Subject: Vacuum pump for wet and corrosive vapours

We sell rotary evaporators, drying ovens and small sterilisers to laboratories. Our customers pull water, ethanol and dilute acid vapour through their pumps, and the condensate ruins them. We want an oil-free, chemically resistant diaphragm vacuum pump to sell with our equipment, 1,500 a year.

It should draw 60 L/min of free air and pull down to 5 mbar absolute. Some customers lead the exhaust into a recovery line, so the outlet must work against up to 1 bar gauge. Liquid that collects in the pump has to be cleared during the run, without anyone standing by and without letting air into the vessel. The user should be able to set how often and how long this happens, or switch it off. A technician with ordinary hand tools must be able to open the wetted parts and wipe them clean.

Inlet and outlet take our hose of 12 mm bore. The supply is 230 V, 50 Hz, from an earthed socket for a CEE 7/7 plug. Rooms run from 5 to 40 °C. Motor and electrics need IP54, because benches get splashed.

One person carries the pump between benches with one hand, so it may weigh 17 kg at most. It must fit a shelf bay 400 mm long, 330 mm wide and 320 mm high, not counting the mains cord.

The works cost should stay under 650 euros, with tooling written off over three years.

The maker we have in mind has a general machine shop with sheet-metal work and an assembly hall. It buys from the usual foundries, forges, plastics and rubber moulders, extruders, platers, painters and electronics assemblers.

# The design

## What the brief asks of the gas path

Dead room limits the end vacuum. If about 5.5% of the swept volume stays behind at each stroke, one stage stops near 1013 × 0.055 = 56 mbar. A second stage behind it brings the ideal limit to 56 × 0.055 = 3 mbar. So 5 mbar needs two stages with very little dead room.

The diaphragm is rigid to radius 32 mm and clamped at radius 52 mm. With a 10 mm stroke it sweeps π × 10/3 × (32² + 32 × 52 + 52²) = 56.5 cm³. At 1,400 rpm that is 79 L/min, which leaves a margin for valve losses over the 60 asked.

At 1 bar gauge the gas pushes the diaphragm with 0.1 N/mm² × 5,650 mm² = 565 N. Flexing the diaphragm takes an estimated 200 N more, so I design each rod for 800 N. With the vessel evacuated, the air in the crankcase pushes the first diaphragm the same way, so eccentric and motor shaft carry up to 2 × 800 = 1,600 N. The motor's shaft and bearings must be worked out for that, and its start for up to 2 × 565 N × 5 mm = 5.7 N·m against 1.2 N·m rated; a stronger motor may cost more, and must keep the 14 mm shaft, because a thicker one leaves too little of the eccentric. A head is pushed off its seat by 0.1 × π × 52² = 850 N.

## Layout inside the shelf bay

| Choice | Taken | Alternative, and why it loses |
|---|---|---|
| Stages | two in series | one stage, or two in parallel: about 56 mbar |
| Heads | opposed, motor behind | both on one side in a row: 240 mm of heads make the pump 451 mm long, over 400 |
| Head material | solid PTFE | stainless steel: about 3.7 kg more for the pair, so 18.5 kg, over 17; acid also attacks it |
| Crankcase | extruded profile | die casting: a large cored die to pay off on 1,500 a year |
| Clearing liquid | timed air valve | an air bleed that is always open: it spoils the end vacuum |

The cost aim settles the crankcase. It also settles the motor, a catalogue frame with a standard flange and keyed shaft, ordered with this pump's pads and bosses, instead of one built into the housing.

Both rods run on one eccentric, so the first head delivers while the second draws. A straight tube links the heads over the top.

## One eccentric, two rods

The throw is 5 mm on a 14 mm shaft. A bearing with a 25 mm bore would leave 12.5 − 5 − 7 = 0.5 mm of eccentric on the thin side. The 6006 with its 30 mm bore leaves 3 mm, and 2.7 mm at the relief groove.

The rods lie side by side, so each thrust line runs 9.5 mm beside its bearing: 800 N × 9.5 mm = 7.6 N·m, shared by bearing and diaphragm. Heads staggered by 19 mm would remove this moment, but they lengthen the crankcase and put the link tube's two ends out of line. Bearing and diaphragm life under it must be worked out before release; if either falls short, the heads must be staggered.

A steel counterweight balances the turning parts and half of the swinging ones. Two spring pins between motor saddle and crankcase take the rods' thrust, so the screws needn't.

## A diaphragm that leaves little dead room

Nothing pierces the wetted face. A PTFE film 0.4 mm thick covers chloroprene rubber, which is bonded round a steel carrier with its own M8 stud. A moulded roll holds the slack for the stroke. The rod rocks 2.8° each way, so the face is crowned, and the chamber's roof follows crown and roll. Shims behind the carrier set 0.2 mm at the centre.

## Valves that close in thin gas

Each valve is a 1.2 mm perfluoroelastomer disc with a flap cut into it. The flap opens 1.3 mm and springs shut by itself. A PTFE body clamps the disc's rim by 0.2 mm. Inlet pockets are 26 mm across and outlet pockets 24 mm, so the bodies can't be swapped.

## Clamping a material that creeps

Eight M5 screws hold each head through an aluminium plate. Under each screw head sit two opposed pairs of disc springs. The fitter runs the screw down flat and backs it off a sixth of a turn: 0.8/6 = 0.13 mm. That gives an estimated 620 N, with 0.36 mm of travel left before the springs go slack. At 5 °C the estimate is 410 N, and 8 × 410 = 3,280 N still exceeds the 850 N of gas force. Warmed by about 40 K, 26 mm of PTFE grows the 0.14 mm that flattens the springs; if the head gets that hot, the stack needs more of them.

Two inner screws keep plate, valves and head together when the head comes off. Undoing them frees the valve bodies, which pull out by a knob.

## Clearing condensate

A solenoid valve, closed at rest, lets room air into the low side of the first chamber. The air shuts the inlet flap, so the vessel stays evacuated, and sweeps the liquid out through the second head. Three selectors under the timer box's lid set delay, opening time and interval; the plug is pulled first, because mains enters that box. Someone will forget the plug, so the 24 V supply must move into the terminal box and send only isolated 24 V to the selectors; room for it there has to be worked out. A switch outside turns drying off.

## Carrying it and standing it down

The handle leans back over the terminal box, toward the heavy motor, and leaves 58 mm for the fingers. Lifting 145 N on a grip 46 mm behind the screws loads the two M5 screws with 145 × (46 + 16)/16 = 560 N together, because each foot has a toe 16 mm ahead of its screw.

Spacers of 10.5 mm over the rubber feet keep the air valve's coil 8.5 mm above the bench. Without them it would touch.

## Pieces, materials, processes

| Pieces | Material | Process and what it asks |
|---|---|---|
| Crankcase, front cover, saddle | aluminium 6063-T6 | extruded, milled: one section, stock on seats |
| Heads | PTFE | milled: it can't be injection moulded; straight bores |
| Valve bodies | PTFE | turned, drilled |
| Pressure plates; handle blocks; foot spacers | aluminium 6061-T6 | milled; sawn and drilled; turned |
| Rods | aluminium A380 | die cast, bored, tapped: draft |
| Eccentric | steel C45 | turned, broached, ground |
| Counterweight, brackets | steel S235 | laser cut; brackets bent |
| Carriers, spacer rings | steel 11SMnPb30 | turned; carriers phosphated for the bond |
| Diaphragms | chloroprene, PTFE film | pressed on film and carrier |
| Valve discs, gaskets | FFKM; foam | die cut |
| Nipples; elbows, link nuts | PVDF; PFA, PVDF | turned; moulded |
| Link tube | FEP | cut from extruded tube |
| Handle | PA6-GF30 | moulded, cored from the rear |
| Boxes, lids, cowl | PC-ABS V0 | moulded, 2.5 mm walls |
| Boards | FR4 | etched and assembled |

Bought: motor, bearings, capacitors, solenoid valve, switches, glands, cord, feet, O-rings, disc springs and fasteners.

## Order of assembly

1. Screw the saddle to the motor. Build rods, bearings, rings and counterweight on the eccentric, and fix it to the shaft.
2. Slide this drive into the crankcase, pin it, and tighten the screws.
3. Screw in the shimmed diaphragms.
4. Build the heads with valves and fittings, and fit them with the link tube between.
5. Fit cover, cowl, feet and capacitors.
6. Fit and wire the boxes, close them, and add the handle.

## Check against the brief

| Target | Verdict |
|---|---|
| 60 L/min | to be tested; estimate 71 |
| 5 mbar | to be tested; estimate 4.0 cold, good to about 15%; missed against 1 bar gauge, ideally 2,026 × 0.055² = 6: dead room must fall well below 5% |
| 1 bar gauge at outlet | missed until motor shaft and bearings are worked out for 1,600 N, and the start too, then to be tested; clamp force is over three times the gas force |
| Water, ethanol, dilute acid | wetted parts are fluoropolymer and FFKM; to be tested |
| Liquid cleared, vessel kept evacuated, adjustable | clearing and the vessel's vacuum meanwhile to be tested, the controller's program has yet to run; safe setting missed while the selectors share their box with mains |
| Opened and wiped with hand tools | met: 16 head screws, 4 inner screws, and the link tube's two nuts |
| Hose of 12 mm bore | met: 13.4 mm crest, 12% stretch |
| 230 V, 50 Hz, CEE 7/7 | met: motor for 230 V, 50 Hz; earthed cord with CEE 7/7 plug |
| 5 to 40 °C | to be tested, clamping at 5 °C above all |
| IP54 for motor and electrics | motor bought as IP54; boxes, capacitors and valve coil to be tested |
| 17 kg | met: 14.8 kg |
| 400 × 330 × 320 mm | met: 331 long, about 350 with the cables' bends; 293 wide; 287 high |
| 1,500 a year | not shown; machine hours for 3,000 PTFE heads a year must be worked out |
| 650 euros | not costed, which must be done before release, with tooling spread over 4,500 pumps; served by the extruded crankcase, catalogue motor frame and heads without moulds |

Weak spots:
- The end vacuum hangs on 0.2 mm of clearance set by shims. Warm and at full vacuum, the soft roll may lightly touch the roof; if it does, the roof must be cut deeper there.
- The head clamping depends on the fitter's sixth of a turn; it needs a dial gauge, zeroed on each screw when run down flat, because screw heads vary in height by more than the 0.13 mm.
- The rods' thrust is off centre, and its life sums are outstanding.
- The crankcase breathes through its joints and isn't IP54, which the brief asks only of motor and electrics; its bearings are sealed.

Open points, not yet in the model that follows; all hold up its release:
- Mains still runs to the timer box.
- Motor shaft and bearings are unproven at 1,600 N, and so is the start.
- Dead room is too large for 5 mbar against 1 bar gauge.
- Bearing and diaphragm life under the off-centre thrust isn't worked out, nor is the works cost.

design.py (build123d, millimetres) builds the pieces and their assembly, and ends with product, the parts list, where each made piece names the folder of its shop programs. Its other words: bodies: what moves as one, the first standing still; joins: how the copies of a body hold; joints: a tree, each at 0 in the pose drawn; holds_by: the pair that keeps a setting, or hand, or load; stops: copies that meet at the end of a range; loops: pins that close a linkage; followers: pushed along until they touch; springs: their two ends; order: each copy with the way it comes from, and how far; show: about six seconds of the product at work; flexes: a piece that bends as the hinge; pushed: stays until it is moved on; bends: pressed aside as the other moves; limbs: a latch, tab or flap that bends as part of its piece; yearly: how many are made in a year; spec: the ratings, loads, sizes and flows of such a product; turn: leaves its place by turning; harnesses: wires and cables with their ends, holds and runs, cut to length; tolerances: datums, sizes and fits that matter, by piece. Part 1 of 3:

FILE: design.py
"""Two-stage, self-drying PTFE diaphragm vacuum pump, 60 L/min.

The motor lies along x; the first stage is the head at -y, the second the head at +y.
"""

from math import atan2, cos, degrees, hypot, radians, sin, tan

from build123d import *


UP = (Align.CENTER, Align.CENTER, Align.MIN)
DOWN = (Align.CENTER, Align.CENTER, Align.MAX)
CUT = Mode.SUBTRACT
SIDES = (-1, 1)
DRAFT, EDGE = 1, 0.5
PITCH = {3: 0.5, 4: 0.7, 5: 0.8, 6: 1, 8: 1.25}
CLEAR = {3: 3.4, 4: 4.5, 5: 5.5, 6: 6.6}

# Crankcase and front cover
AXIS_Z = 96
SQUARE = 120
HALF = SQUARE / 2
CASE_IN, CASE_OUT = 96, 106
SKIN, ROOF = 3, 97
RIB_H, RIB_W, RIB_PITCH, RIBS = 2.5, 5, 11.5, 14
EDGE_RIB = 83
DECK = HALF + SKIN
CORNER_Y, CORNER_Z = 63.5, 50  # solid corners of the profile, which take the threads
COVER_T, COVER_PLAY, COVER_R = SKIN + RIB_H, 0.25, 3
COVER_W, COVER_H = 2 * (CASE_IN - COVER_PLAY), SQUARE - 2 * COVER_PLAY
COVER_SCREW_Y, COVER_SCREW_IN = 5 * RIB_PITCH, 5  # two screws above, and two below
OPENING_STOCK, OPENING_W, OPENING_R, COVER_REACH, SADDLE_REACH = 0.5, 140, 7.5, 9, 39  # the opening is milled to size where cover and saddle go in
CASE_BORE, CASE_BEVEL, CASE_STOCK = 98, 2, 1
HEAD_THREAD, SADDLE_THREAD, COVER_THREAD = 14, 12, 9
FOOT_D, FOOT_H, FOOT_STUD = 20, 20, 23
FRONT_FOOT = (-36, 6 * RIB_PITCH)
REAR_FOOT = (172, 45)
SPACER_H = AXIS_Z - DECK - RIB_H - FOOT_H

# Motor and its saddle: IEC 60072 frame 63 with frame 71's flange B14 C105 and keyed shaft 14 x 30, its shoulder level with the flange
FLANGE_X, FLANGE_D, SPIGOT_D, SPIGOT_H, FLANGE_BOLTS = 30, 105, 70, 2.5, 85
SHAFT_D, SHAFT_L, KEY_W, KEY_TOP = 14, 30, 5, 9
FINS_X, MOTOR_END, MOTOR_W, FIN_PITCH = 68, 203, 124, 11
TOP_PAD, SIDE_PAD = 72, 68
SADDLE_T, SADDLE_CROWN, SADDLE_IN, SADDLE_HOLE = 6, 8, 55, 52
SADDLE_H, REGISTER_H, SADDLE_SINK = COVER_H, SPIGOT_H + 0.5, 13.5
SADDLE_STOCK, BRIM_FROM = 0.5, SADDLE_IN + SADDLE_T + 1.5  # crown, brims and the flange's seat are faced
SADDLE_SCREWS = [(s * 101, t * 42) for s in SIDES for t in SIDES]
SADDLE_PINS, PIN_D, PIN_L = [(s * 80, s * 55) for s in SIDES], 4, 16  # they take the rods' thrust
PIN_HOLE = PIN_L - SADDLE_T + 1

# Fan cowl
COWL_X, COWL_L, COWL_W, COWL_R, COWL_DRAFT = 192, 43, 132, 26, 0.5
COWL_SCREW_X = 198
COWL_SCREWS = [Rot(a, 0, 0) * Pos(COWL_SCREW_X, k * FIN_PITCH, COWL_W / 2) for a in (0, 180) for k in (-2, 2)]  # above and below
COWL = Pos(COWL_X, 0, 0) * Rot(0, 90, 0)

# Crank and rods
THROW = 5
BEARING_IN, BEARING_OUT, BEARING_W = 30, 55, 13  # 6006-2RS C3
CRANK_PIN_D, ROD_BORE = BEARING_IN + 0.01, BEARING_OUT - 0.025  # k6 and N7
RING_W, RING_D, RING_BORE = 6, 37, BEARING_IN + 0.1
SEAT_X = RING_W / 2 + BEARING_W
COLLAR_W = FLANGE_X - SEAT_X
ECCENTRIC_L = COLLAR_W + 2 * (RING_W + BEARING_W) - 0.5  # short, so that the weight clamps the rings
RELIEF_D, RELIEF_W, LEAD_IN, KEYWAY_TOP = 29.4, 2, 0.8, KEY_TOP + 0.3
WEIGHT_X, WEIGHT_T, WEIGHT_R = -SEAT_X - RING_W, 8, 49  # balances what turns and half of what swings
WEIGHT_PIN, WEIGHT_THREAD = 15, 10
ROD_FACE, ROD_TOP, ROD_D, ROD_LIP, ROD_STOCK = 0.75, 20.5, 66, 50, 0.5
CLIP_D, CLIP_T, CLIP_GROOVE = 58, 2, 2.15
BOSS_D, BOSS_L, ARM_T, BOSS_THREAD = 17, 23, 4.5, 15.5
FLEX = 2  # the diaphragm rocks about a point this far behind its face
RIM_SINK = 2  # the head's spigot clamps the diaphragm this far inside the crankcase
ROD_L = hypot(CASE_OUT - RIM_SINK - FLEX, THROW)
ROD_TILT = degrees(atan2(THROW, CASE_OUT - RIM_SINK - FLEX))

# Diaphragm
FILM_T, WEB_T, RIM_T = 0.4, 2.4, 4.8
ROLL = [(30, -0.25), (37, 1.1), (43.5, 3.4), (48, 1.8), (51.5, 0)]  # (r, z) of the face: crowned for the rod's rock, then a roll whose slack takes the stroke
DIAPHRAGM_D, BEAD_W = 112.6, 3
CARRIER_D, CARRIER_IN, CARRIER_T, CARRIER_L = 64, 3.6, 3, 13
LIP_W, LIP_T, HUB_END = 5, 1.5, (41.5, 1.2)  # the rubber wraps the carrier's rim, and tapers into the roll
STUD, STUD_L, STUD_RELIEF_D, STUD_RELIEF_W = 8, 14, 6.2, 2.5
SHIM_T = 1  # one ring for the stack that sets 0.2 between the diaphragm's centre and the head
CARRIER_BACK = [(CARRIER_D / 2, -CARRIER_IN - CARRIER_T), (CARRIER_D / 2 - LIP_W - 2, -CARRIER_IN - CARRIER_T), (8, -10), (8, -CARRIER_L)]
STUD_END = [(STUD / 2, 1 - CARRIER_L - STUD_L), (STUD / 2 - 1, -CARRIER_L - STUD_L)]
ROD_END = ROD_L + FLEX - CARRIER_L - SHIM_T
RECESS_D, RECESS_H, GROOVE_D, GROOVE_H = 114.8, RIM_SINK + 2.6, 106.4, RIM_SINK + 4.4

# Heads
HEAD_T, PLATE_T = 26, 6
HEAD_SPIGOT_D = RECESS_D - 0.6  # room for the PTFE to grow
HEAD_SCREWS = [(62 * cos(radians(a + q)), 62 * sin(radians(a + q))) for q in (0, 90, 180, 270) for a in (30, 60)]
SINK_D, SINK_H, SPRING_T, SPRING_H = 10.3, 4.8, 0.5, 0.57
STACK_H = 2 * (SPRING_T + SPRING_H)  # two nested pairs of disc springs, opposed: 620 N a screw, 0.36 from slack and 0.14 from solid
INNER_SCREWS, INNER_SINK = [(-30, 0), (30, 0)], 2
INSERT_D, INSERT_L, INSERT_HOLE, INSERT_DEPTH = 8, 14, 7.2, 16  # steel threads in the PTFE
ARROW, ARROW_R, ARROW_H = [(-5, -8), (5, -8), (0, 9)], 0.75, 0.3

# Chambers, valves and ports
CHAMBER_H, CHAMBER_FLAT, CHAMBER_R = 5.3, 8, 52
# (r, height) of each chamber's roof: it follows the rocking crown and roll, which vacuum draws further out in the first stage
ROOFS = {-1: [(17, 5.2), (30, 5.25), (33, 5.4), (38.5, 5.95), (44, 5.25), (46.5, 3.9), (48, 2.7), (50, 0.8)],
         1: [(22, 5.15), (28, 5.2), (35.5, 5.5), (39.5, 5.8), (44.5, 4.9), (47, 3.4), (48.5, 2.1), (50, 0.7)]}
DISC_D, DISC_T, NIP = 21.8, 1.2, 0.2  # a valve disc is clamped by its rim, which seals, and its flap springs shut
FLAP_D, FLAP_NECK, LIFT, CAGE_D = 12.5, 8, 1.3, 18
FLAP_TURN = round(degrees(atan2(LIFT, FLAP_D)), 1)
VALVE_AT, SEAT_Z, POCKET_FLOOR, DISC_RECESS = 16, 7, 9, 22
BODY_Z = SEAT_Z + DISC_T - NIP
VALVE_L, CAGE_H = HEAD_T - BODY_Z, NIP + LIFT
INLET_D, OUTLET_D, VALVE_PLAY = 26, 24, 0.05  # the pockets differ, so that the bodies can't be swapped
SEAL_DEPTH, SEAL_AT, SEAL_W, SEAL_H = 1.55, 14.2, 2.5, 1.15
RING_LEAD = 1.2  # every O-ring is led in at 30 degrees
RING_LEAD_W = RING_LEAD * tan(radians(30))
WAIST_FROM, WAIST_TO, WAIST_D = 5.5, 12.5, 10
KNOB_D, KNOB_NECK, KNOB_GAP, KNOB_H, KNOB_ROOM = 9, 6, 2, 3.5, 4  # a body is pulled by its knob, and fits one way up
HOLE_D, SEAT_HOLES, CAGE_HOLES = 3.5, PolarLocations(3.5, 4).locations, PolarLocations(6.9, 6).locations
LEANING_HOLES, LEANING_L = [place * Rot(0, 25, 0) for place in SEAT_HOLES], 9  # from the inlet body's seat out into its waist
PORT_AT, PASSAGE_AT, PASSAGE_D, NIPPLE_BORE = 14, 16.5, 9, 8
G38, G38_PITCH, PORT_THREAD = 16.66, 1.337, 14  # G3/8, ISO 228
PORT_SEAL_D, NECK_D, NECK_L, SPIGOT_L = 17.4, 15, 2.5, 13
LAND_D, LAND_L = 17.1, 2.5  # the O-ring still seals when an elbow is backed off a turn to face the other
PORT_SINK = LAND_L + NECK_L
G18, G18_PITCH, VENT_THREAD = 9.73, 0.907, 9  # G1/8, ISO 228
VENT_AT, VENT_R, VENT_D, VENT_JET = 8.5, 40, 3, 2.5
VENT_L = HALF - VENT_R + 2
PORT_Y = CASE_OUT + PORT_AT

# Vent valve
COIL_FROM, COIL_TO, COIL_DROP = 8, 35.5, 14.5
COIL_LEAD = Pos(24, -26, -9) * Rot(0, 90, 0)
INTAKE = Pos(10, 0, -20) * Rot(0, 90, 0)  # M5, for a filter

# Fittings
COLLAR_D, COLLAR_L, STEM_D, STEM_L, CREST_D = 24, 10, 12.5, 26, 13.4  # bead for hose of 12 mm bore
TIP = COLLAR_L + STEM_L
NIPPLE_COLLAR = [(COLLAR_D / 2, 0), (COLLAR_D / 2, COLLAR_L - 2), (COLLAR_D / 2 - 2, COLLAR_L)]
NIPPLE_STEM = [(STEM_D / 2, COLLAR_L), (STEM_D / 2, TIP - 9), (CREST_D / 2, TIP - 7), (CREST_D / 2, TIP - 4), (STEM_D / 2 - 0.5, TIP)]
ELBOW_D, ELBOW_H, ELBOW_ARM, ELBOW_BORE = 20, 21, 36, 11
NUT_D, NUT_GRIP, NUT_WALL, NUT_PITCH = 24, 20, 6.5, 1.5
GRIP_CONE, GRIP_BITE = [(9.3, 1), (7.8, 4)], 0.1  # the nut closes a split ring on the tube
TUBE_D, TUBE_WALL = 14, 2
TUBE_IN, TUBE_SEAL_D, TUBE_SEAL_W = 8, 16.4, 2.3
SOCKET_L = 2 * TUBE_IN + 2  # with the nuts off the tube slides into one elbow, and the other swings aside
TUBE_L = 2 * (PORT_Y - ELBOW_ARM + TUBE_IN)

# Handle
HANDLE_X, HANDLE_LEAN, HANDLE_L, HANDLE_W = 39, 23, 118, 140
GRIP_D, LEG_T, LUG_H, LUG_Y, LUG_END = 19, 9, 5, 78, 86
TOE, HEEL, LUG_SEAT = 16, 10, 7  # the toe takes the moment of the leaning legs
LEG_Y = (HANDLE_W - LEG_T) / 2
BLOCK_W, BLOCK_H, BLOCK_FROM, BLOCK_L, BLOCK_SCREW_Y = 30, 10, 60.5, 38, 93
BLOCK_X, PAD_W = HANDLE_X + HEEL - BLOCK_W / 2, BLOCK_W + 2
LEANING = Plane(origin=(0, 0, 0), x_dir=(0, 1, 0), z_dir=(cos(radians(HANDLE_LEAN)), 0, -sin(radians(HANDLE_LEAN))))
GRIP = LEANING.from_local_coords((0, HANDLE_L, 0))

# Capacitors and their brackets
CAP_X, CAP_Y, CAP_DROP, CAP_D, CAP_L = 84, 98, 18, 35, 71
CAP_CABLE = Pos(0, CAP_D / 2 + 4, CAP_L - 8) * Rot(-90, 0, 0)
BRACKET_T, BRACKET_R, BRACKET_W = 3, 3, 28
BRACKET_IN, BRACKET_FLANGE = 42, (67, 92)
BRACKET_SCREWS = [(18, 47), (18, 57)]

# Terminal box and timer box: u along the motor, v across, w up from the floor
BOX_L, BOX_W, BOX_H, BOX_R, WALL = 116, 78, 34.5, 5, 2.5
LID_H, LID_SEAT, LID_CROWN = 4.5, 2, 2
GASKET_T, GASKET_GAP, STOP_D, BOX_FOOT_D = 2, 1.3, 5.6, 9  # closed-cell foam, squeezed down to stops and feet
POSTS = [(s * (BOX_L / 2 - BOX_R), t * (BOX_W / 2 - BOX_R)) for s in SIDES for t in SIDES]
GLAND_W, SWITCH_W, SWITCH_CUT = 17, 20, (28.7, 22)
SWITCH_RIM, SWITCH_DEPTH, SWITCH_TURN = 2.2, 17, 16
CORD_D, CABLE_D, LEAD_D, GUARD_L = 6.3, 5.6, 4.2, 70
TERMINAL_BOX = Pos(116, 0, AXIS_Z + TOP_PAD)
TIMER_BOX = Pos(145, -SIDE_PAD, AXIS_Z - 42) * Rot(90, 0, 0)
BOXES, PAD = (TERMINAL_BOX, TIMER_BOX), Pos(0, 0, -GASKET_GAP)
CORD_U, FEED_U, FAR_CAP_U, GLAND_V = 4, -22, -22, 17.5  # each gland lies in line with its screw terminal

# Inside the boxes
BOX_SCREWS = [(s * 30, t * 14) for s in SIDES for t in SIDES]
SLEEVE_D = 6  # the screws clamp steel sleeves, not the plastic
TERMINAL_PAD, TIMER_PAD = (96, 74), (76, 44)
GATE_U = 6 - BOX_L / 2  # the sprue's stub stands beside the pad
LID_RIB_L, LID_RIB_H, LID_RIB_V = 93, 8, 32.5
BOARD_W, BOARD_T = 10, 1.6
MOTOR_LEADS, EARTH_POST, EARTH_H = (-40, 22), (-6, 29), 25
FLOOR_HOLES = [(MOTOR_LEADS, 10), (EARTH_POST, 8.5)]
TERMINAL_BOSSES = [(-44, -20), (11, -21), (-15, 19), (12, 20)]
TIMER_BOSSES = [(-49, -23), (-49, 12), (30, 0), (-14.5, -23.5)]
TERMINAL_OUTLINE = [(-49, -26), (39, -26), (39, 2), (17, 2), (17, 24), (-31, 24), (-31, 7), (-49, 7)]
FUSE_PEG = (24.25, -5.5)
TIMER_OUTLINE = [(-54, -28), (41, -28), (41, 27), (-4, 27), (-4, 17), (-54, 17)]

# Inside the bought switches: at each pole a sprung plunger rides over the fulcrum of a contact blade and tips it
POLES = {"mains": (5.5, -5.5), "drying": (0,)}
PIVOT_Z, FULCRUM_Z, ROCKER_UNDER, SWITCH_ROOM = 1, -12.5, 2, (23, 18, 15.5)
TAB_T, TAB_W, TAB_PITCH = 0.8, 6.3, 10
BLADE_L, BLADE_W, BLADE_T, BLADE_TILT = 22, 5, 0.8, 9  # the contacts part by 3
NOTCH_L, NOTCH_W, EAR_GAP, EAR_H = 1.2, 0.7, 7, 4.5  # the rocker's stem tears a stuck blade open by its ear
ROCKER_STEM_W, ROCKER_STEM_L = 5, 11
PLUNGER_D, PLUNGER_BORE, PLUNGER_L, PLUNGER_LIFT = 3, 3.2, 4.5, 0.5
PLUNGER_AT = ((PIVOT_Z - FULCRUM_Z) * cos(radians(BLADE_TILT)) - BLADE_T - PLUNGER_D / 2) / cos(radians(BLADE_TILT + SWITCH_TURN / 2))
CLICK_WIRE, CLICK_FITTED = {"mains": 0.4, "drying": 0.5}, 7


def wall(facing, along, w):
    """A place on a box's outer wall, z pointing out of it; facing is the wall's bearing from +u."""
    reach = (BOX_W if facing % 180 else BOX_L) / 2 - (BOX_H - w) * tan(radians(DRAFT))
    return Rot(0, 0, facing) * Pos(reach, along, w) * Rot(0, 90 + DRAFT, 90)


CORD_ENTRY, FEED_EXIT = wall(-90, CORD_U, GLAND_W), wall(-90, FEED_U, GLAND_W)
CAP_ENTRIES = [wall(0, -GLAND_V, GLAND_W), wall(90, -FAR_CAP_U, GLAND_W)]
MAINS_SWITCH = wall(0, 12, SWITCH_W)
FEED_ENTRY, VALVE_EXIT = wall(0, GLAND_V, GLAND_W), wall(0, -GLAND_V, GLAND_W)
DRYING_SWITCH = wall(90, 24, SWITCH_W)
TERMINAL_OPENINGS = [(CORD_ENTRY, 16), (FEED_EXIT, 12), (CAP_ENTRIES[0], 12), (CAP_ENTRIES[1], 12), (MAINS_SWITCH, None)]
TIMER_OPENINGS = [(FEED_ENTRY, 12), (VALVE_EXIT, 12), (DRYING_SWITCH, None)]
SWITCH_TABS = {"mains": [(x, y) for x in (0, -TAB_PITCH) for y in POLES["mains"]], "drying": [(-TAB_PITCH, 0), (0, 0), (TAB_PITCH, 0)]}


def turned(*profile):
    """A solid of revolution about z from (radius, z) corners."""
    with BuildPart() as solid:
        with BuildSketch(Plane.XZ):
            Polygon(*profile, align=None)
        revolve(axis=Axis.Z)
    return solid.part


def ring(bore, outside, width):
    return turned((bore / 2, 0), (outside / 2, 0), (outside / 2, width), (bore / 2, width))


def bush(bore, outside, width):
    """A ring with its outer edges broken."""
    return turned((bore / 2, 0), (outside / 2 - EDGE, 0), (outside / 2, EDGE), (outside / 2, width - EDGE), (outside / 2 - EDGE, width), (bore / 2, width))


def tapped(d, depth, pitch=None):
    """A threaded hole going down from z = 0, with its tap drill running on."""
    pitch = pitch or PITCH[d]
    core, end = (d - pitch) / 2, depth + 2.5 * pitch
    return turned((0, 0), (d / 2, 0), (d / 2, -depth), (core, -depth), (core, -end), (0, -end))


def facing(origin, normal, x_dir=None):
    return Plane(origin=origin, x_dir=x_dir, z_dir=normal).location


def ribs():
    """The cooling ribs of crankcase and cover, standing on y = 0."""
    with BuildSketch() as row:
        with GridLocations(RIB_PITCH, 0, RIBS, 1):
            Trapezoid(RIB_W, RIB_H, 70, align=(Align.CENTER, Align.MIN))
        fillet(row.vertices().group_by(Axis.Y)[-1], 1.2)
    return row.sketch


def crankcase_section(stock=0):
    """The profile is extruded with stock in its opening and on the faces that take the heads."""
    crest, inside = DECK + RIB_H, HALF - OPENING_STOCK
    with BuildSketch() as section:
        Polygon((0, inside), (CORNER_Y, inside), (CORNER_Y, CORNER_Z), (CASE_IN, CORNER_Z), (CASE_IN, 0), (CASE_OUT + stock, 0), (CASE_OUT + stock, HALF), (ROOF, HALF),
                (ROOF, HALF + 1.5), (ROOF - 6, crest), (EDGE_RIB + 1, crest), (EDGE_RIB, DECK), (0, DECK), align=None)
        fillet([v for v in section.vertices() if CORNER_Y <= v.X <= CASE_IN and CORNER_Z <= v.Y <= HALF], 1.5)
        fillet([v for v in section.vertices() if v.Y == crest], 1.5)
        mirror(about=Plane.YZ)
        with Locations((0, DECK)):
            add(ribs())
        mirror(about=Plane.XZ)
    return section.sketch


def make_crankcase():
    with BuildPart() as case:
        with BuildSketch(Plane.YZ):
            add(crankcase_section())
        extrude(amount=HALF, both=True)
        with BuildSketch(Plane.YZ.offset(-HALF)):  # the cover's seat
            RectangleRounded(2 * CASE_IN, SQUARE, COVER_R)
        extrude(amount=COVER_T, mode=CUT)
        for x, reach in ((-HALF, COVER_REACH), (HALF, -SADDLE_REACH)):
            with BuildSketch(Plane.YZ.offset(x)):
                RectangleRounded(OPENING_W, SQUARE, OPENING_R)
            extrude(amount=reach, mode=CUT)
        seat = turned((0, 0), (RECESS_D / 2, 0), (RECESS_D / 2, -GROOVE_H), (GROOVE_D / 2, -GROOVE_H), (GROOVE_D / 2, -RECESS_H), (CASE_BORE / 2 + CASE_BEVEL, -RECESS_H),
                      (CASE_BORE / 2, -RECESS_H - CASE_BEVEL), (CASE_BORE / 2, CASE_IN - CASE_OUT - 1), (0, CASE_IN - CASE_OUT - 1))
        for s in SIDES:
            with Locations(facing((0, s * CASE_OUT, 0), (0, s, 0), (1, 0, 0))):
                add(seat, mode=CUT)
                with Locations(*HEAD_SCREWS):
                    add(tapped(5, HEAD_THREAD), mode=CUT)
            with Locations((BLOCK_X, s * (BLOCK_FROM + 20 - 2), DECK)):  # flat for the handle block
                Box(PAD_W, 40, RIB_H, align=UP, mode=CUT)
            with Locations((HANDLE_X, s * LUG_Y, DECK), (HANDLE_X, s * BLOCK_SCREW_Y, DECK)):
                Cylinder(5 / 2, DECK - CORNER_Z, align=DOWN, mode=CUT)
            with Locations((FRONT_FOOT[0], s * FRONT_FOOT[1], -DECK)):
                Cylinder(6 / 2, DECK - CORNER_Z, align=UP, mode=CUT)
            with Locations((COVER_SCREW_IN - HALF, s * COVER_SCREW_Y, 0)):
                Cylinder(CLEAR[3] / 2, 2 * DECK, mode=CUT)
        with Locations(*[facing((HALF, y, z), (1, 0, 0)) for y, z in SADDLE_SCREWS]):
            add(tapped(5, SADDLE_THREAD), mode=CUT)
        with Locations(*[facing((HALF, y, z), (1, 0, 0)) for y, z in SADDLE_PINS]):
            Cylinder(PIN_D / 2, PIN_HOLE, align=DOWN, mode=CUT)
    return case.part


def cover_section(stock=0):
    edge = COVER_W / 2 + stock
    with BuildSketch() as section:
        Polygon((0, -SKIN), (EDGE_RIB + 3.5, -SKIN), (EDGE_RIB + 4.5, RIB_H - SKIN), (edge, RIB_H - SKIN), (edge, RIB_H), (EDGE_RIB + 1, RIB_H), (EDGE_RIB, 0), (0, 0), align=None)
        with Locations((COVER_SCREW_Y, -SKIN)):
            RectangleRounded(7, 2 * SKIN, 2)  # screw boss
        mirror(about=Plane.YZ)
        add(ribs())
    return section.sketch


def make_front_cover():
    with BuildPart() as cover:
        with BuildSketch():
            add(cover_section())
        extrude(amount=COVER_H / 2, both=True)
        with BuildSketch(Plane.XZ):
            RectangleRounded(COVER_W, COVER_H, COVER_R)  # round corners
        extrude(amount=2 * COVER_T, both=True, mode=Mode.INTERSECT)
        with Locations(*[(s * COVER_SCREW_Y, RIB_H - COVER_SCREW_IN) for s in SIDES]):
            with Locations(*[facing((0, 0, t * COVER_H / 2), (0, 0, t)) for t in SIDES]):
                add(tapped(3, COVER_THREAD), mode=CUT)
    return cover.part


def saddle_section():
    """A hat section as extruded, z = 0 at the motor's flange face."""
    top, brim, crown = HALF - FLANGE_X + SADDLE_T, HALF - FLANGE_X - SADDLE_STOCK, -SADDLE_CROWN - SADDLE_STOCK
    with BuildSketch() as section:
        Polygon((0, SADDLE_STOCK), (SADDLE_IN, SADDLE_STOCK), (SADDLE_IN, top), (CASE_OUT, top), (CASE_OUT, brim), (SADDLE_IN + SADDLE_T, brim),
                (SADDLE_IN + SADDLE_T, crown), (0, crown), align=None)
        fillet([v for v in section.vertices() if v.X > 0], 1.5)
        mirror(about=Plane.YZ)
    return section.sketch


def make_motor_saddle():
    with BuildPart() as saddle:
        with BuildSketch(Plane.XZ):
            add(saddle_section())
        extrude(amount=SADDLE_H / 2, both=True)
        split(bisect_by=Plane.XY.offset(-SADDLE_CROWN))
        with Locations(*[(s * (BRIM_FROM + HALF / 2), 0, HALF - FLANGE_X) for s in SIDES]):
            Box(HALF, SQUARE, SADDLE_STOCK, align=DOWN, mode=CUT)
        Cylinder(FLANGE_D / 2 + 0.5, SADDLE_STOCK, align=UP, mode=CUT)
        Cylinder(SPIGOT_D / 2, REGISTER_H, align=DOWN, mode=CUT)  # H7, for the motor's spigot
        Hole(SADDLE_HOLE / 2)
        with Locations(facing((0, 0, -SADDLE_CROWN), (0, 0, -1))):
            with PolarLocations(FLANGE_BOLTS / 2, 4, 45):
                CounterSinkHole(CLEAR[6] / 2, SADDLE_SINK / 2, SADDLE_CROWN, 90)
        with Locations(*SADDLE_SCREWS):
            Hole(CLEAR[5] / 2)
        with Locations(*SADDLE_PINS):
            Hole(PIN_D / 2)
    return saddle.part


def make_eccentric():
    """z runs along the motor shaft from the shoulder; the bearing seat is centred on the origin."""
    seat = CRANK_PIN_D / 2
    with BuildPart() as eccentric:
        add(turned((0, 0), (RING_D / 2 - EDGE, 0), (RING_D / 2, EDGE), (RING_D / 2, COLLAR_W), (RELIEF_D / 2, COLLAR_W), (RELIEF_D / 2, COLLAR_W + RELIEF_W), (seat, COLLAR_W + RELIEF_W),
                   (seat, ECCENTRIC_L - LEAD_IN), (seat - LEAD_IN, ECCENTRIC_L), (0, ECCENTRIC_L)))
        with Locations((-THROW, 0)):
            Hole(SHAFT_D / 2)
            Box(KEYWAY_TOP, KEY_W, ECCENTRIC_L, align=(Align.MIN, Align.CENTER, Align.MIN), mode=CUT)  # keyway, DIN 6885
        with Locations((WEIGHT_PIN - THROW, 0, ECCENTRIC_L)):
            add(tapped(5, WEIGHT_THREAD), mode=CUT)
    return eccentric.part


def make_spacer_ring():
    return bush(RING_BORE, RING_D, RING_W)


def weight_outline():
    with BuildSketch() as outline:
        Circle(WEIGHT_R)
        Rectangle(WEIGHT_R, 2 * WEIGHT_R, align=(Align.MIN, Align.CENTER), mode=CUT)
        with Locations((THROW, 0)):
            Circle(RING_D / 2 + 0.5)
        fillet(outline.vertices(), 4)
        with Locations((0, 0), (WEIGHT_PIN, 0)):
            Circle(CLEAR[5] / 2, mode=CUT)
    return outline.sketch


def make_counterweight():
    with BuildPart() as weight:
        extrude(weight_outline(), WEIGHT_T)
    return weight.part


def rod_core_pin():
    return Pos(ROD_END + ROD_STOCK) * Rot(0, 90, 0) * turned((0, 0), (3.1, 0), (2.4, -18), (0, -18))


def rod_casting():
    """The rod as it leaves the die: z along the bearing, x along the arm, parted at ROD_FACE."""
    boss = ROD_END - BOSS_L
    with BuildPart() as rod:
        with BuildSketch(Plane.XY.offset(ROD_FACE)):
            Circle(ROD_D / 2 + 0.5)
        extrude(amount=ROD_TOP - ROD_FACE, taper=1.5)
        with BuildSketch(Plane.XY.offset(ROD_FACE)):  # web
            Polygon((20, -17), (boss + 2, -BOSS_D / 2 + 1), (boss + 2, BOSS_D / 2 - 1), (20, 17), align=None)
        extrude(amount=ARM_T, taper=8)
        with BuildPart(mode=Mode.PRIVATE) as rib:
            with BuildSketch(Plane.XZ):
                Polygon((25, ROD_FACE), (boss + 2, ROD_FACE), (boss + 2, ROD_FACE + BOSS_D / 2 - 1), (25, ROD_TOP - 2), align=None)
            extrude(amount=ARM_T, both=True)
            with BuildSketch(Plane.YZ):
                with Locations((0, ROD_FACE)):
                    Trapezoid(ARM_T + 1, ROD_TOP, 88, align=(Align.CENTER, Align.MIN))
            extrude(amount=ROD_END, mode=Mode.INTERSECT)
        add(rib.part)
        with Locations(Pos(boss, 0, ROD_FACE) * Rot(0, 90, 0)):
            add(turned((0, -5), (BOSS_D / 2, 2), (BOSS_D / 2, BOSS_L + ROD_STOCK), (0, BOSS_L + ROD_STOCK)))
        add(turned((0, ROD_FACE), (ROD_LIP / 2, ROD_FACE), (ROD_LIP / 2 + 0.1, RING_W / 2 + 0.4), (BEARING_OUT / 2 - 0.8, RING_W / 2 + 0.4), (BEARING_OUT / 2 - 0.3, ROD_TOP), (0, ROD_TOP)), mode=CUT)
        add(rod_core_pin(), mode=CUT)
    return rod.part


def make_connecting_rod():
    with BuildPart() as rod:
        add(rod_casting())
        with Locations((0, 0, RING_W / 2)):
            Cylinder(ROD_BORE / 2, ROD_TOP, align=UP, mode=CUT)
        with Locations((0, 0, SEAT_X)):
            Cylinder(CLIP_D / 2, CLIP_GROOVE, align=UP, mode=CUT)  # DIN 472
        with Locations(Pos(ROD_END) * Rot(0, 90, 0)):
            Cylinder(BOSS_D, 1, align=UP, mode=CUT)
            add(tapped(STUD, BOSS_THREAD), mode=CUT)
    return rod.part


def make_diaphragm_carrier():
    """Carrier, diaphragm and film share their origin, the middle of the wetted face."""
    relief = -CARRIER_L - STUD_RELIEF_W
    return turned((0, -CARRIER_IN), (CARRIER_D / 2 - LEAD_IN, -CARRIER_IN), (CARRIER_D / 2, -CARRIER_IN - LEAD_IN), *CARRIER_BACK,
                  (STUD_RELIEF_D / 2, -CARRIER_L), (STUD_RELIEF_D / 2, relief), (STUD / 2, relief), *STUD_END, (0, -CARRIER_L - STUD_L))


def layer(top, bottom):
    """What lies between two depths under the wetted face."""
    rim = DIAPHRAGM_D / 2
    with BuildPart() as solid:
        with BuildSketch(Plane.XZ):
            with BuildLine():
                for depth in (top, bottom):
                    roll = [(r, z - depth) for r, z in ROLL]
                    Spline((0, -depth), roll[0], tangents=[(1, 0), (1, 0)])
                    Spline(*roll, tangents=[(1, 0), (1, 0)])
                    Line(roll[-1], (rim, -depth))
                for r in (0, rim):
                    Line((r, -top), (r, -bottom))
            make_face()
        revolve(axis=Axis.Z)
    return solid.part


def diaphragm_form(top=FILM_T):
    """Drawn at mid-stroke, as moulded; in the pump its centre tilts with the rod."""
    rim, web, edge, back = DIAPHRAGM_D / 2, -FILM_T - WEB_T, CARRIER_D / 2, -CARRIER_IN - CARRIER_T
    with BuildPart() as form:
        add(layer(top, FILM_T + WEB_T))
        add(turned((0, -1.5), (edge + 2, -1.5), HUB_END, (edge + 2, back), (edge + LIP_T, back - LIP_T), (edge - LIP_W, back - LIP_T), (edge - LIP_W, back + 1), (0, back + 1)))
        add(turned((rim, web), (rim, -FILM_T - RIM_T), (rim - BEAD_W + 0.4, -FILM_T - RIM_T), (rim - BEAD_W, web)))
    return form.part


def make_diaphragm():
    with BuildPart() as diaphragm:
        add(diaphragm_form())
        add(make_diaphragm_carrier(), mode=CUT)
    return diaphragm.part


def make_diaphragm_film():
    return layer(0, FILM_T)


def roof_line(s):
    return Spline((CHAMBER_FLAT, CHAMBER_H), *ROOFS[s], (CHAMBER_R, 0), tangents=[(1, 0), (1, -0.3)], mode=Mode.PRIVATE)


def chamber(s):
    with BuildPart() as room:
        with BuildSketch(Plane.XZ):
            with BuildLine():
                add(roof_line(s))
                Polyline((CHAMBER_R, 0), (0, 0), (0, CHAMBER_H), (CHAMBER_FLAT, CHAMBER_H))
            make_face()
        revolve(axis=Axis.Z)
    return room.part


def seal_bore(d, depth):
    """A bore going down from z = 0, with a lead-in for its O-ring."""
    return turned((0, 0), (d / 2 + RING_LEAD_W, 0), (d / 2, -RING_LEAD), (d / 2, -depth), (0, -depth))


def make_head(s):
    """s = -1 gives the first stage, which draws from the nipple, 1 the second, which draws from the elbow. z = 0 lies on the crankcase."""
    with BuildPart() as head:
        Box(SQUARE, SQUARE, HEAD_T, align=UP)
        Cylinder(HEAD_SPIGOT_D / 2, RIM_SINK, align=DOWN)
        add(Pos(0, 0, -RIM_SINK) * chamber(s), mode=CUT)
        with Locations(*HEAD_SCREWS):
            Hole(CLEAR[5] / 2)
        with Locations(*[(x, y, HEAD_T) for x, y in INNER_SCREWS]):
            Cylinder(INSERT_HOLE / 2, INSERT_DEPTH, align=DOWN, mode=CUT)
        for y, d, holes in ((s * VALVE_AT, INLET_D, CAGE_HOLES), (-s * VALVE_AT, OUTLET_D, SEAT_HOLES)):
            with Locations((0, y, HEAD_T)):
                add(seal_bore(d, HEAD_T - POCKET_FLOOR), mode=CUT)
                Cylinder(DISC_RECESS / 2, HEAD_T - SEAT_Z, align=DOWN, mode=CUT)
                with Locations(*holes):
                    Cylinder(HOLE_D / 2, HEAD_T, align=DOWN, mode=CUT)
        with Locations((0, s * VALVE_AT, SEAT_Z)):  # the inlet's flap opens into this
            Cylinder(CAGE_D / 2, LIFT, align=DOWN, mode=CUT)
        for port, length in ((facing((s * HALF, -VALVE_AT, PORT_AT), (s, 0, 0)), HALF), (facing((0, HALF, PORT_AT), (0, 1, 0)), HALF - VALVE_AT)):
            with Locations(port):
                add([seal_bore(PORT_SEAL_D, PORT_SINK), tapped(G38, PORT_THREAD, G38_PITCH)], mode=CUT)
            with Locations(Pos(0, 0, PASSAGE_AT - PORT_AT) * port):  # level with the valve's waist
                Cylinder(PASSAGE_D / 2, length, align=DOWN, mode=CUT)
        if s < 0:
            with Locations(facing((0, -HALF, VENT_AT), (0, -1, 0))):
                add(tapped(G18, VENT_THREAD, G18_PITCH), mode=CUT)
                Cylinder(VENT_D / 2, VENT_L, align=DOWN, mode=CUT)
            with Locations((0, -VENT_R)):
                Cylinder(VENT_JET / 2, VENT_AT, align=UP, mode=CUT)
    return head.part


def make_first_stage_head():
    return make_head(-1)


def make_second_stage_head():
    return make_head(1)


def valve_foot(pocket):
    """The spigot that clamps the disc's rim, and the shoulder that stops it on the pocket's floor."""
    r, shoulder = pocket / 2 - VALVE_PLAY, POCKET_FLOOR - BODY_Z
    return [(DISC_D / 2 - 0.2, 0), (DISC_D / 2, 0.2), (DISC_D / 2, shoulder), (r - EDGE, shoulder), (r, shoulder + EDGE)]


def valve_blank(pocket):
    r, root, knob = pocket / 2 - VALVE_PLAY, pocket / 2 - SEAL_DEPTH, VALVE_L + KNOB_GAP
    return turned((0, 0), *valve_foot(pocket), (r, WAIST_FROM), (WAIST_D / 2, WAIST_FROM), (WAIST_D / 2, WAIST_TO), (r, WAIST_TO),
                  (r, SEAL_AT), (root, SEAL_AT), (root, SEAL_AT + SEAL_W), (r, SEAL_AT + SEAL_W), (r, VALVE_L),
                  (KNOB_NECK / 2, VALVE_L), (KNOB_NECK / 2, knob), (KNOB_D / 2, knob), (KNOB_D / 2, VALVE_L + KNOB_H), (0, VALVE_L + KNOB_H))


def make_inlet_valve_body():
    """Its flat foot is the seat."""
    with BuildPart() as body:
        add(valve_blank(INLET_D))
        with Locations(*LEANING_HOLES):
            Cylinder(HOLE_D / 2, 2 * LEANING_L, mode=CUT)
    return body.part


def make_outlet_valve_body():
    """Its hollow foot stops the flap."""
    with BuildPart() as body:
        add(valve_blank(OUTLET_D))
        Cylinder(CAGE_D / 2, CAGE_H, align=UP, mode=CUT)
        with Locations(*CAGE_HOLES):
            Cylinder(HOLE_D / 2, WAIST_FROM, align=UP, mode=CUT)
    return body.part


def disc_outline():
    """It works either side up, and turned any way."""
    with BuildSketch() as outline:
        Circle(DISC_D / 2)
        Circle(CAGE_D / 2, mode=CUT)
        Circle(FLAP_D / 2)
        Rectangle(FLAP_NECK, CAGE_D / 2, align=(Align.CENTER, Align.MAX))
        fillet([v for v in outline.vertices() if v.Y < -1], 0.8)
    return outline.sketch


def make_valve_disc():
    with BuildPart() as disc:
        extrude(disc_outline(), DISC_T)
    return disc.part


def make_pressure_plate():
    with BuildPart() as plate:
        Box(SQUARE, SQUARE, PLATE_T, align=UP)
        chamfer(plate.edges().group_by(Axis.Z)[-1], EDGE)
        with Locations((0, 0, PLATE_T)):
            with Locations(*HEAD_SCREWS):
                CounterBoreHole(CLEAR[5] / 2, SINK_D / 2, SINK_H)
            with Locations(*INNER_SCREWS):
                CounterBoreHole(CLEAR[5] / 2, SINK_D / 2, INNER_SINK)
        with Locations((0, VALVE_AT), (0, -VALVE_AT)):  # room for the valve bodies' knobs
            Cylinder(SINK_D / 2, KNOB_ROOM, align=UP, mode=CUT)
        with BuildSketch(Plane.XY.offset(PLATE_T)):  # the way the gas goes
            arrow = Polygon(*ARROW, align=None, mode=Mode.PRIVATE)
            add(offset(arrow, ARROW_R, mode=Mode.PRIVATE))
            add(offset(arrow, -ARROW_R, mode=Mode.PRIVATE), mode=CUT)
        extrude(amount=-ARROW_H, mode=CUT)
    return plate.part


def spigot(bore, stock=0):
    """The G3/8 end of a fitting, from its bore outward to the shoulder at z = 0; the O-ring sits in the neck."""
    return [(bore / 2, -SPIGOT_L), (G38 / 2 - 1, -SPIGOT_L), (G38 / 2, 1 - SPIGOT_L), (G38 / 2, -PORT_SINK - 0.5),
            (NECK_D / 2 + stock, -PORT_SINK), (NECK_D / 2 + stock, -LAND_L), (LAND_D / 2, -LAND_L), (LAND_D / 2, 0)]


def make_hose_nipple():
    return turned(*spigot(NIPPLE_BORE), *NIPPLE_COLLAR, *NIPPLE_STEM, (NIPPLE_BORE / 2, TIP))


def elbow_cores():
    """The two hollows of an elbow: up from the spigot, and in from the arm."""
    r, socket, seal = ELBOW_BORE / 2, ELBOW_ARM - SOCKET_L, ELBOW_ARM - TUBE_SEAL_W
    with BuildPart() as upright:
        with BuildSketch(Plane.XZ):
            Polygon((0, -SPIGOT_L), (r + 0.1, -SPIGOT_L), (r - 0.25, ELBOW_H + r), (0, ELBOW_H + r), align=None)
            fillet(vertices().group_by(Axis.Y)[-1].sort_by(Axis.X)[-1], r - 1)
        revolve(axis=Axis.Z)
    arm = turned((0, 0), (r - 0.8, 0), (r - 0.5, socket), (TUBE_D / 2 + 0.05, socket), (TUBE_D / 2 + 0.2, seal), (TUBE_SEAL_D / 2, seal), (TUBE_SEAL_D / 2, ELBOW_ARM), (0, ELBOW_ARM))
    return upright.part, Pos(0, 0, ELBOW_H) * Rot(0, 90, 0) * arm


def make_elbow(stock=0):
    """It is moulded with stock in the O-ring's neck."""
    r, thread = ELBOW_D / 2, ELBOW_ARM - NUT_GRIP
    with BuildPart() as elbow:
        with BuildSketch(Plane.XZ):
            Polygon(*spigot(0, stock), (r, 0), (r, ELBOW_H + r), (0, ELBOW_H + r), align=None)
            fillet(vertices().group_by(Axis.Y)[-1].sort_by(Axis.X)[-1], r - 1)
        revolve(axis=Axis.Z)
        with Locations(Pos(0, 0, ELBOW_H) * Rot(0, 90, 0)):
            add(turned((0, 0), (r - 1, 0), (r - 1, thread - 2), (r, thread - 1), (r, ELBOW_ARM - 0.6), (r - 0.6, ELBOW_ARM), (0, ELBOW_ARM)))
        add(elbow_cores(), mode=CUT)
    return elbow.part


def nut_notches():
    """The mould holds the nut by these while its core unscrews."""
    with BuildPart() as notches:
        with BuildSketch(Plane.XY.offset(-NUT_GRIP)):
            with PolarLocations(ELBOW_D / 2, 10, 18):
                Rectangle(2.6, 3)
        extrude(amount=1.5, taper=3)
    return notches.part


def make_link_nut():
    """z = 0 is the elbow's end; the nut bears on the grip ring."""
    mouth, clear = GRIP_CONE[1][0], GRIP_CONE[0][1]
    with BuildPart() as nut:
        add(turned((ELBOW_D / 2, -NUT_GRIP), (NUT_D / 2 + 0.3, -NUT_GRIP), (NUT_D / 2 - 0.2, NUT_WALL), (mouth - 0.1, NUT_WALL), *GRIP_CONE[::-1], (ELBOW_D / 2, clear)))
        fillet(nut.faces().sort_by(Axis.Z)[-1].outer_wire().edges(), 2.5)
        add(nut_notches(), mode=CUT)
    return nut.part


def make_link_tube():
    bore, r = TUBE_D / 2 - TUBE_WALL, TUBE_D / 2
    return turned((bore, 0), (r - RING_LEAD_W, 0), (r, RING_LEAD), (r, TUBE_L - RING_LEAD), (r - RING_LEAD_W, TUBE_L), (bore, TUBE_L))


def handle_pockets():
    """Legs and grip are cored out from the rear."""
    r = GRIP_D / 2
    with BuildPart() as pockets:
        with BuildSketch(LEANING.offset(r + 1)):
            SlotCenterPoint((LEG_Y, HANDLE_L / 2 - 2), (LEG_Y, HANDLE_L - 1), 3.6)
        extrude(amount=2 - GRIP_D, taper=DRAFT)
        split(bisect_by=Plane.XY.rotated((0, DRAFT, 0)).offset(2.5))
        with BuildSketch(Plane.YZ.offset(GRIP.X + r + 1)):
            with Locations((LEG_Y, GRIP.Z)):
                SlotOverall(12, 4.2, rotation=90)
        extrude(amount=2.5 - GRIP_D, taper=DRAFT)
        with BuildPart(mode=Mode.PRIVATE) as pocket:
            with BuildSketch(Plane.YZ.offset(r + 1)):
                RectangleRounded(18, 12, 4)
            extrude(amount=2.5 - GRIP_D, taper=1.5)
            fillet(pocket.edges().group_by(Axis.X)[0], 3)
        with Locations(*[(GRIP.X, (k + 0.5) * 20.5, GRIP.Z) for k in range(3)]):
            add(pocket.part)
        mirror(about=Plane.XZ)
    return pockets.part


def sole_cores():
    """The screw hole of each foot."""
    with BuildPart() as cores:
        with Locations((0, LUG_Y), (0, -LUG_Y)):
            Cone(CLEAR[5] / 2 + 0.15, CLEAR[5] / 2, LUG_H, align=UP)
    return cores.part


def handle_foot():
    """Flat under the washer, and sloping to the toe."""
    inner = LEG_Y - LEG_T / 2 - 0.3
    with BuildPart() as foot:
        with BuildSketch() as sole:
            Polygon((-TOE, inner + 0.3), (0, inner), (HEEL, inner + 0.2), (HEEL, LUG_END - 0.2), (0, LUG_END), (-TOE, LUG_END - 0.3), align=None)
            fillet([v for v in sole.vertices() if v.X and v.Y > LUG_Y], 7)
        extrude(amount=LUG_H)
        with BuildSketch(Plane.XZ):
            Polygon((-TOE, 0), (HEEL, 0), (HEEL, LUG_H - 0.5), (LUG_SEAT, LUG_H), (-LUG_SEAT, LUG_H), (-TOE, LUG_H - 1.5), align=None)
        extrude(amount=-LUG_END, mode=Mode.INTERSECT)
    return foot.part


def handle_leg():
    """Lying flat: y up the leg, z to the rear."""
    with BuildPart() as leg:
        with BuildSketch():
            with Locations((LEG_Y, HANDLE_L / 2)):
                Rectangle(LEG_T, HANDLE_L + 2 * GRIP_D)
        extrude(amount=GRIP_D / 2 + 1, both=True, taper=DRAFT)
        with BuildSketch(Plane.YZ):
            SlotCenterPoint((0, 0), (HANDLE_L, 0), GRIP_D)
        extrude(amount=HANDLE_W, mode=Mode.INTERSECT)
        fillet([e for e in leg.edges() if abs(e.center().Z) > 1 and e.center().Y > 0 and abs(e.tangent_at().X) < 0.5], 1.5)
    return leg.part


def make_handle():
    with BuildPart() as handle:
        add(LEANING * handle_leg())
        split(bisect_by=Plane.XY)
        with Locations(GRIP):
            Cylinder(GRIP_D / 2 - 0.25, LEG_Y, rotation=(-90, 0, 0), align=UP)
        add(handle_foot())
        mirror(about=Plane.XZ)
        add([handle_pockets(), sole_cores()], mode=CUT)
    return handle.part


def make_handle_block():
    with BuildPart() as block:
        Box(BLOCK_L, BLOCK_W, BLOCK_H, align=(Align.MIN, Align.CENTER, Align.MIN))
        fillet(block.edges().filter_by(Axis.X), 1)
        with Locations((LUG_Y - BLOCK_FROM, HANDLE_X - BLOCK_X), (BLOCK_SCREW_Y - BLOCK_FROM, HANDLE_X - BLOCK_X)):
            Hole(CLEAR[5] / 2)
    return block.part


def make_foot_spacer():
    return bush(CLEAR[6], FOOT_D, SPACER_H)


def bracket_faces(s):
    """The strip as seen from above (x, y) and the ear as seen from behind (y, z), up to the bend."""
    bend, (inner, outer) = BRACKET_T + BRACKET_R, BRACKET_FLANGE
    with BuildSketch() as strip:
        Polygon(*[(x, s * y) for x, y in [(bend, outer), (bend, inner), (bend + 2, inner), (bend + 2, BRACKET_IN), (BRACKET_W, BRACKET_IN), (BRACKET_W, outer)]][::s], align=None)
        fillet([v for v in strip.vertices() if v.X == BRACKET_W or abs(v.Y) == BRACKET_IN], 2)
        with Locations(*[(x, s * y) for x, y in BRACKET_SCREWS]):
            Circle(CLEAR[4] / 2, mode=CUT)
    with BuildSketch() as ear:
        Polygon(*[(s * y, z) for y, z in [(outer, -BRACKET_R), (inner, -BRACKET_R), (inner, -9), (CAP_Y - 7, -CAP_DROP - 14), (CAP_Y + 14, -CAP_DROP - 14), (CAP_Y + 14, 4 - CAP_DROP), (outer, -5)]][::s], align=None)
        fillet([v for v in ear.vertices() if v.Y < -6], 8)
        SlotCenterPoint((s * (CAP_Y - 3), 2.5 - CAP_DROP), (s * CAP_Y, -CAP_DROP), 8.5, mode=CUT)
    return strip.sketch, ear.sketch


def make_bracket(s):
    bend, (inner, outer) = BRACKET_T + BRACKET_R, BRACKET_FLANGE
    strip, ear = bracket_faces(s)
    with BuildPart() as bracket:
        extrude(strip, BRACKET_T, dir=(0, 0, 1))
        extrude(Plane.YZ * ear, BRACKET_T, dir=(1, 0, 0))
        with BuildSketch(Plane.XZ.offset(-s * (inner + outer) / 2)):
            with Locations((bend, -BRACKET_R)):
                Circle(bend)
                Circle(BRACKET_R, mode=CUT)
                Rectangle(bend, bend, align=(Align.MAX, Align.MIN), mode=Mode.INTERSECT)
        extrude(amount=(outer - inner) / 2, both=True)
    return bracket.part


def make_near_bracket():
    return make_bracket(-1)


def make_far_bracket():
    return make_bracket(1)


def box_room(margin, post):
    """The inside of a box, which keeps post away from each corner screw."""
    u, v, notch_u, notch_v = BOX_L / 2 - margin, BOX_W / 2 - margin, BOX_L / 2 - BOX_R - post, BOX_W / 2 - BOX_R - post
    with BuildSketch() as room:
        Polygon((0, 0), (u, 0), (u, notch_v), (notch_u, notch_v), (notch_u, v), (0, v), align=None)
        fillet([c for c in room.vertices() if c.X > 0 and c.Y > 0], 2)
        mirror(about=Plane.YZ)
        mirror(about=Plane.XZ)
    return room.sketch


def opening(place, thread):
    """A gland's hole, or the switch's cut-out, through a box's wall."""
    with BuildPart() as hole:
        with BuildSketch(Plane(place * Rot(-DRAFT, 0, 0))):
            if thread:
                Circle(thread / 2 + 0.1)
            else:
                Rectangle(*SWITCH_CUT)
        extrude(amount=WALL + 0.3, both=True)
    return hole.part


def box_form():
    with BuildPart() as form:
        with BuildSketch(Plane.XY.offset(BOX_H)):
            add(lid_outline())
        extrude(amount=-BOX_H, taper=DRAFT)
        with Locations(*POSTS):
            Cone(2.6, 2.2, BOX_H - 17, align=UP, mode=CUT)
    return form.part


def make_box(bosses, openings, floor_holes=()):
    with BuildPart() as box:
        add(box_form())
        with BuildPart(mode=CUT) as room:
            with BuildSketch(Plane.XY.offset(BOX_H)):
                add(box_room(WALL, 4))
            extrude(amount=WALL - BOX_H, taper=DRAFT)
            fillet(room.edges().group_by(Axis.Z)[0], 1)
        with Locations(*[(u, v, BOX_H + GASKET_GAP) for u, v in POSTS]):
            Cone(STOP_D / 2, STOP_D / 2 - 0.1, GASKET_GAP, align=DOWN)
            Cone(1.3, 1.45, 15.5, align=DOWN, mode=CUT)
        with Locations(*BOX_SCREWS):
            Cone(BOX_FOOT_D / 2 - 0.1, BOX_FOOT_D / 2, GASKET_GAP, align=DOWN)
        with Locations((GATE_U, 0)):
            Cone(2.5, 2.6, GASKET_GAP, align=DOWN)
        with Locations(*[(u, v, 1.5) for u, v in bosses]):
            Cone(3.2, 3, BOARD_W - 1.5, align=UP)
            Cone(1.1, 1.2, BOARD_W - 1.5, align=UP, mode=CUT)
        for at, d in [(at, SLEEVE_D + 0.1) for at in BOX_SCREWS] + list(floor_holes):
            with Locations(at):
                Cylinder(d / 2, 2 * WALL, mode=CUT)
        add([opening(*o) for o in openings], mode=CUT)
    return box.part

def make_terminal_box():
    return make_box(TERMINAL_BOSSES, TERMINAL_OPENINGS, FLOOR_HOLES)


def make_timer_box():
    return make_box(TIMER_BOSSES, TIMER_OPENINGS)


def crowned(outline, top, crown):
    with BuildPart() as block:
        extrude(outline, top + crown, dir=(0, 0, 1), taper=2)
        if crown:
            radius = hypot(BOX_L / 2, BOX_W / 2) ** 2 / (2 * crown) - LID_H + top
            with Locations((0, 0, top + crown - radius)):
                Sphere(radius, rotation=(90, 0, 0), mode=Mode.INTERSECT)
    return block.part


def lid_hollow(crown):
    return crowned(box_room(WALL, 7), LID_H - WALL, crown)


def make_lid(crown):
    with BuildPart() as lid:
        add(crowned(lid_outline(), LID_H, crown))
        fillet(lid.faces().sort_by(Axis.Z)[-1].edges(), 1.5)
        add(lid_hollow(crown), mode=CUT)
        with BuildSketch(Plane.XY.offset(LID_H - 0.5)):  # ribs keep it flat on its gasket
            with GridLocations(0, 2 * LID_RIB_V, 1, 2):
                SlotOverall(LID_RIB_L, 1.6)
        extrude(amount=-LID_RIB_H, taper=DRAFT)
        with BuildSketch(Plane.XY.offset(LID_SEAT)):  # the screws lie in open corners
            with Locations(*[(u + (3 if u > 0 else -3), v + (3 if v > 0 else -3)) for u, v in POSTS]):
                RectangleRounded(14, 14, 4)
        extrude(amount=LID_H + crown, taper=-3, mode=CUT)
        with Locations(*POSTS):
            Hole(3.9 / 2)
    return lid.part


def lid_outline():
    with BuildSketch() as outline:
        RectangleRounded(BOX_L, BOX_W, BOX_R)
    return outline.sketch


def make_terminal_lid():
    return make_lid(LID_CROWN)


def make_timer_lid():
    return make_lid(0)


def gasket_outline():
    with BuildSketch() as outline:
        add(lid_outline())
        add(box_room(3.1, 5.5), mode=CUT)
        with Locations(*POSTS):
            Circle(STOP_D / 2, mode=CUT)
    return outline.sketch


def make_lid_gasket():
    with BuildPart() as gasket:
        extrude(gasket_outline(), GASKET_T)
    return gasket.part


def pad_outline(size, floor_holes=()):
    """The gasket between a box and its pad on the motor."""
    with BuildSketch() as outline:
        RectangleRounded(*size, 2)
        for at, d in [(at, BOX_FOOT_D) for at in BOX_SCREWS] + list(floor_holes):
            with Locations(at):
                Circle(d / 2, mode=CUT)
    return outline.sketch


def make_terminal_box_gasket():
    with BuildPart() as gasket:
        extrude(pad_outline(TERMINAL_PAD, FLOOR_HOLES), GASKET_T)
    return gasket.part


def make_timer_box_gasket():
    with BuildPart() as gasket:
        extrude(pad_outline(TIMER_PAD), GASKET_T)
    return gasket.part


def make_board(outline, bosses, pegs=()):
    with BuildPart() as board:
        with BuildSketch() as flat:
            Polygon(*outline, align=None)
            fillet(flat.vertices(), 1.5)
            with Locations(*bosses):
                Circle(3.2 / 2, mode=CUT)
            for peg in pegs:
                with Locations(peg):
                    Circle(2.7 / 2, mode=CUT)
        extrude(amount=BOARD_T)
    return board.part


def make_terminal_board():
    return make_board(TERMINAL_OUTLINE, TERMINAL_BOSSES, [FUSE_PEG])


def make_timer_board():
    return make_board(TIMER_OUTLINE, TIMER_BOSSES)


def cowl_form(inset):
    with BuildPart() as form:
        with BuildSketch():
            RectangleRounded(COWL_W - 2 * inset, COWL_W - 2 * inset, COWL_R - inset)
        extrude(amount=COWL_L - inset, taper=COWL_DRAFT)
        fillet(form.edges().group_by(Axis.Z)[-1], 12 - inset)
    return form.part


def cowl_moulding():
    with BuildPart() as cowl:
        add(cowl_form(0))
        add(cowl_form(WALL), mode=CUT)
        with BuildSketch(Plane.XY.offset(COWL_L)):  # air intake
            with GridLocations(52, 9, 2, 11):
                SlotOverall(47, 5)
        extrude(amount=-WALL, taper=-3, mode=CUT)
    return cowl.part


def make_fan_cowl():
    with BuildPart() as cowl:
        add(cowl_moulding())
        with Locations(*[COWL.inverse() * place for place in COWL_SCREWS]):
            Cylinder(CLEAR[4] / 2, WALL + 1, align=DOWN, mode=CUT)
    return cowl.part
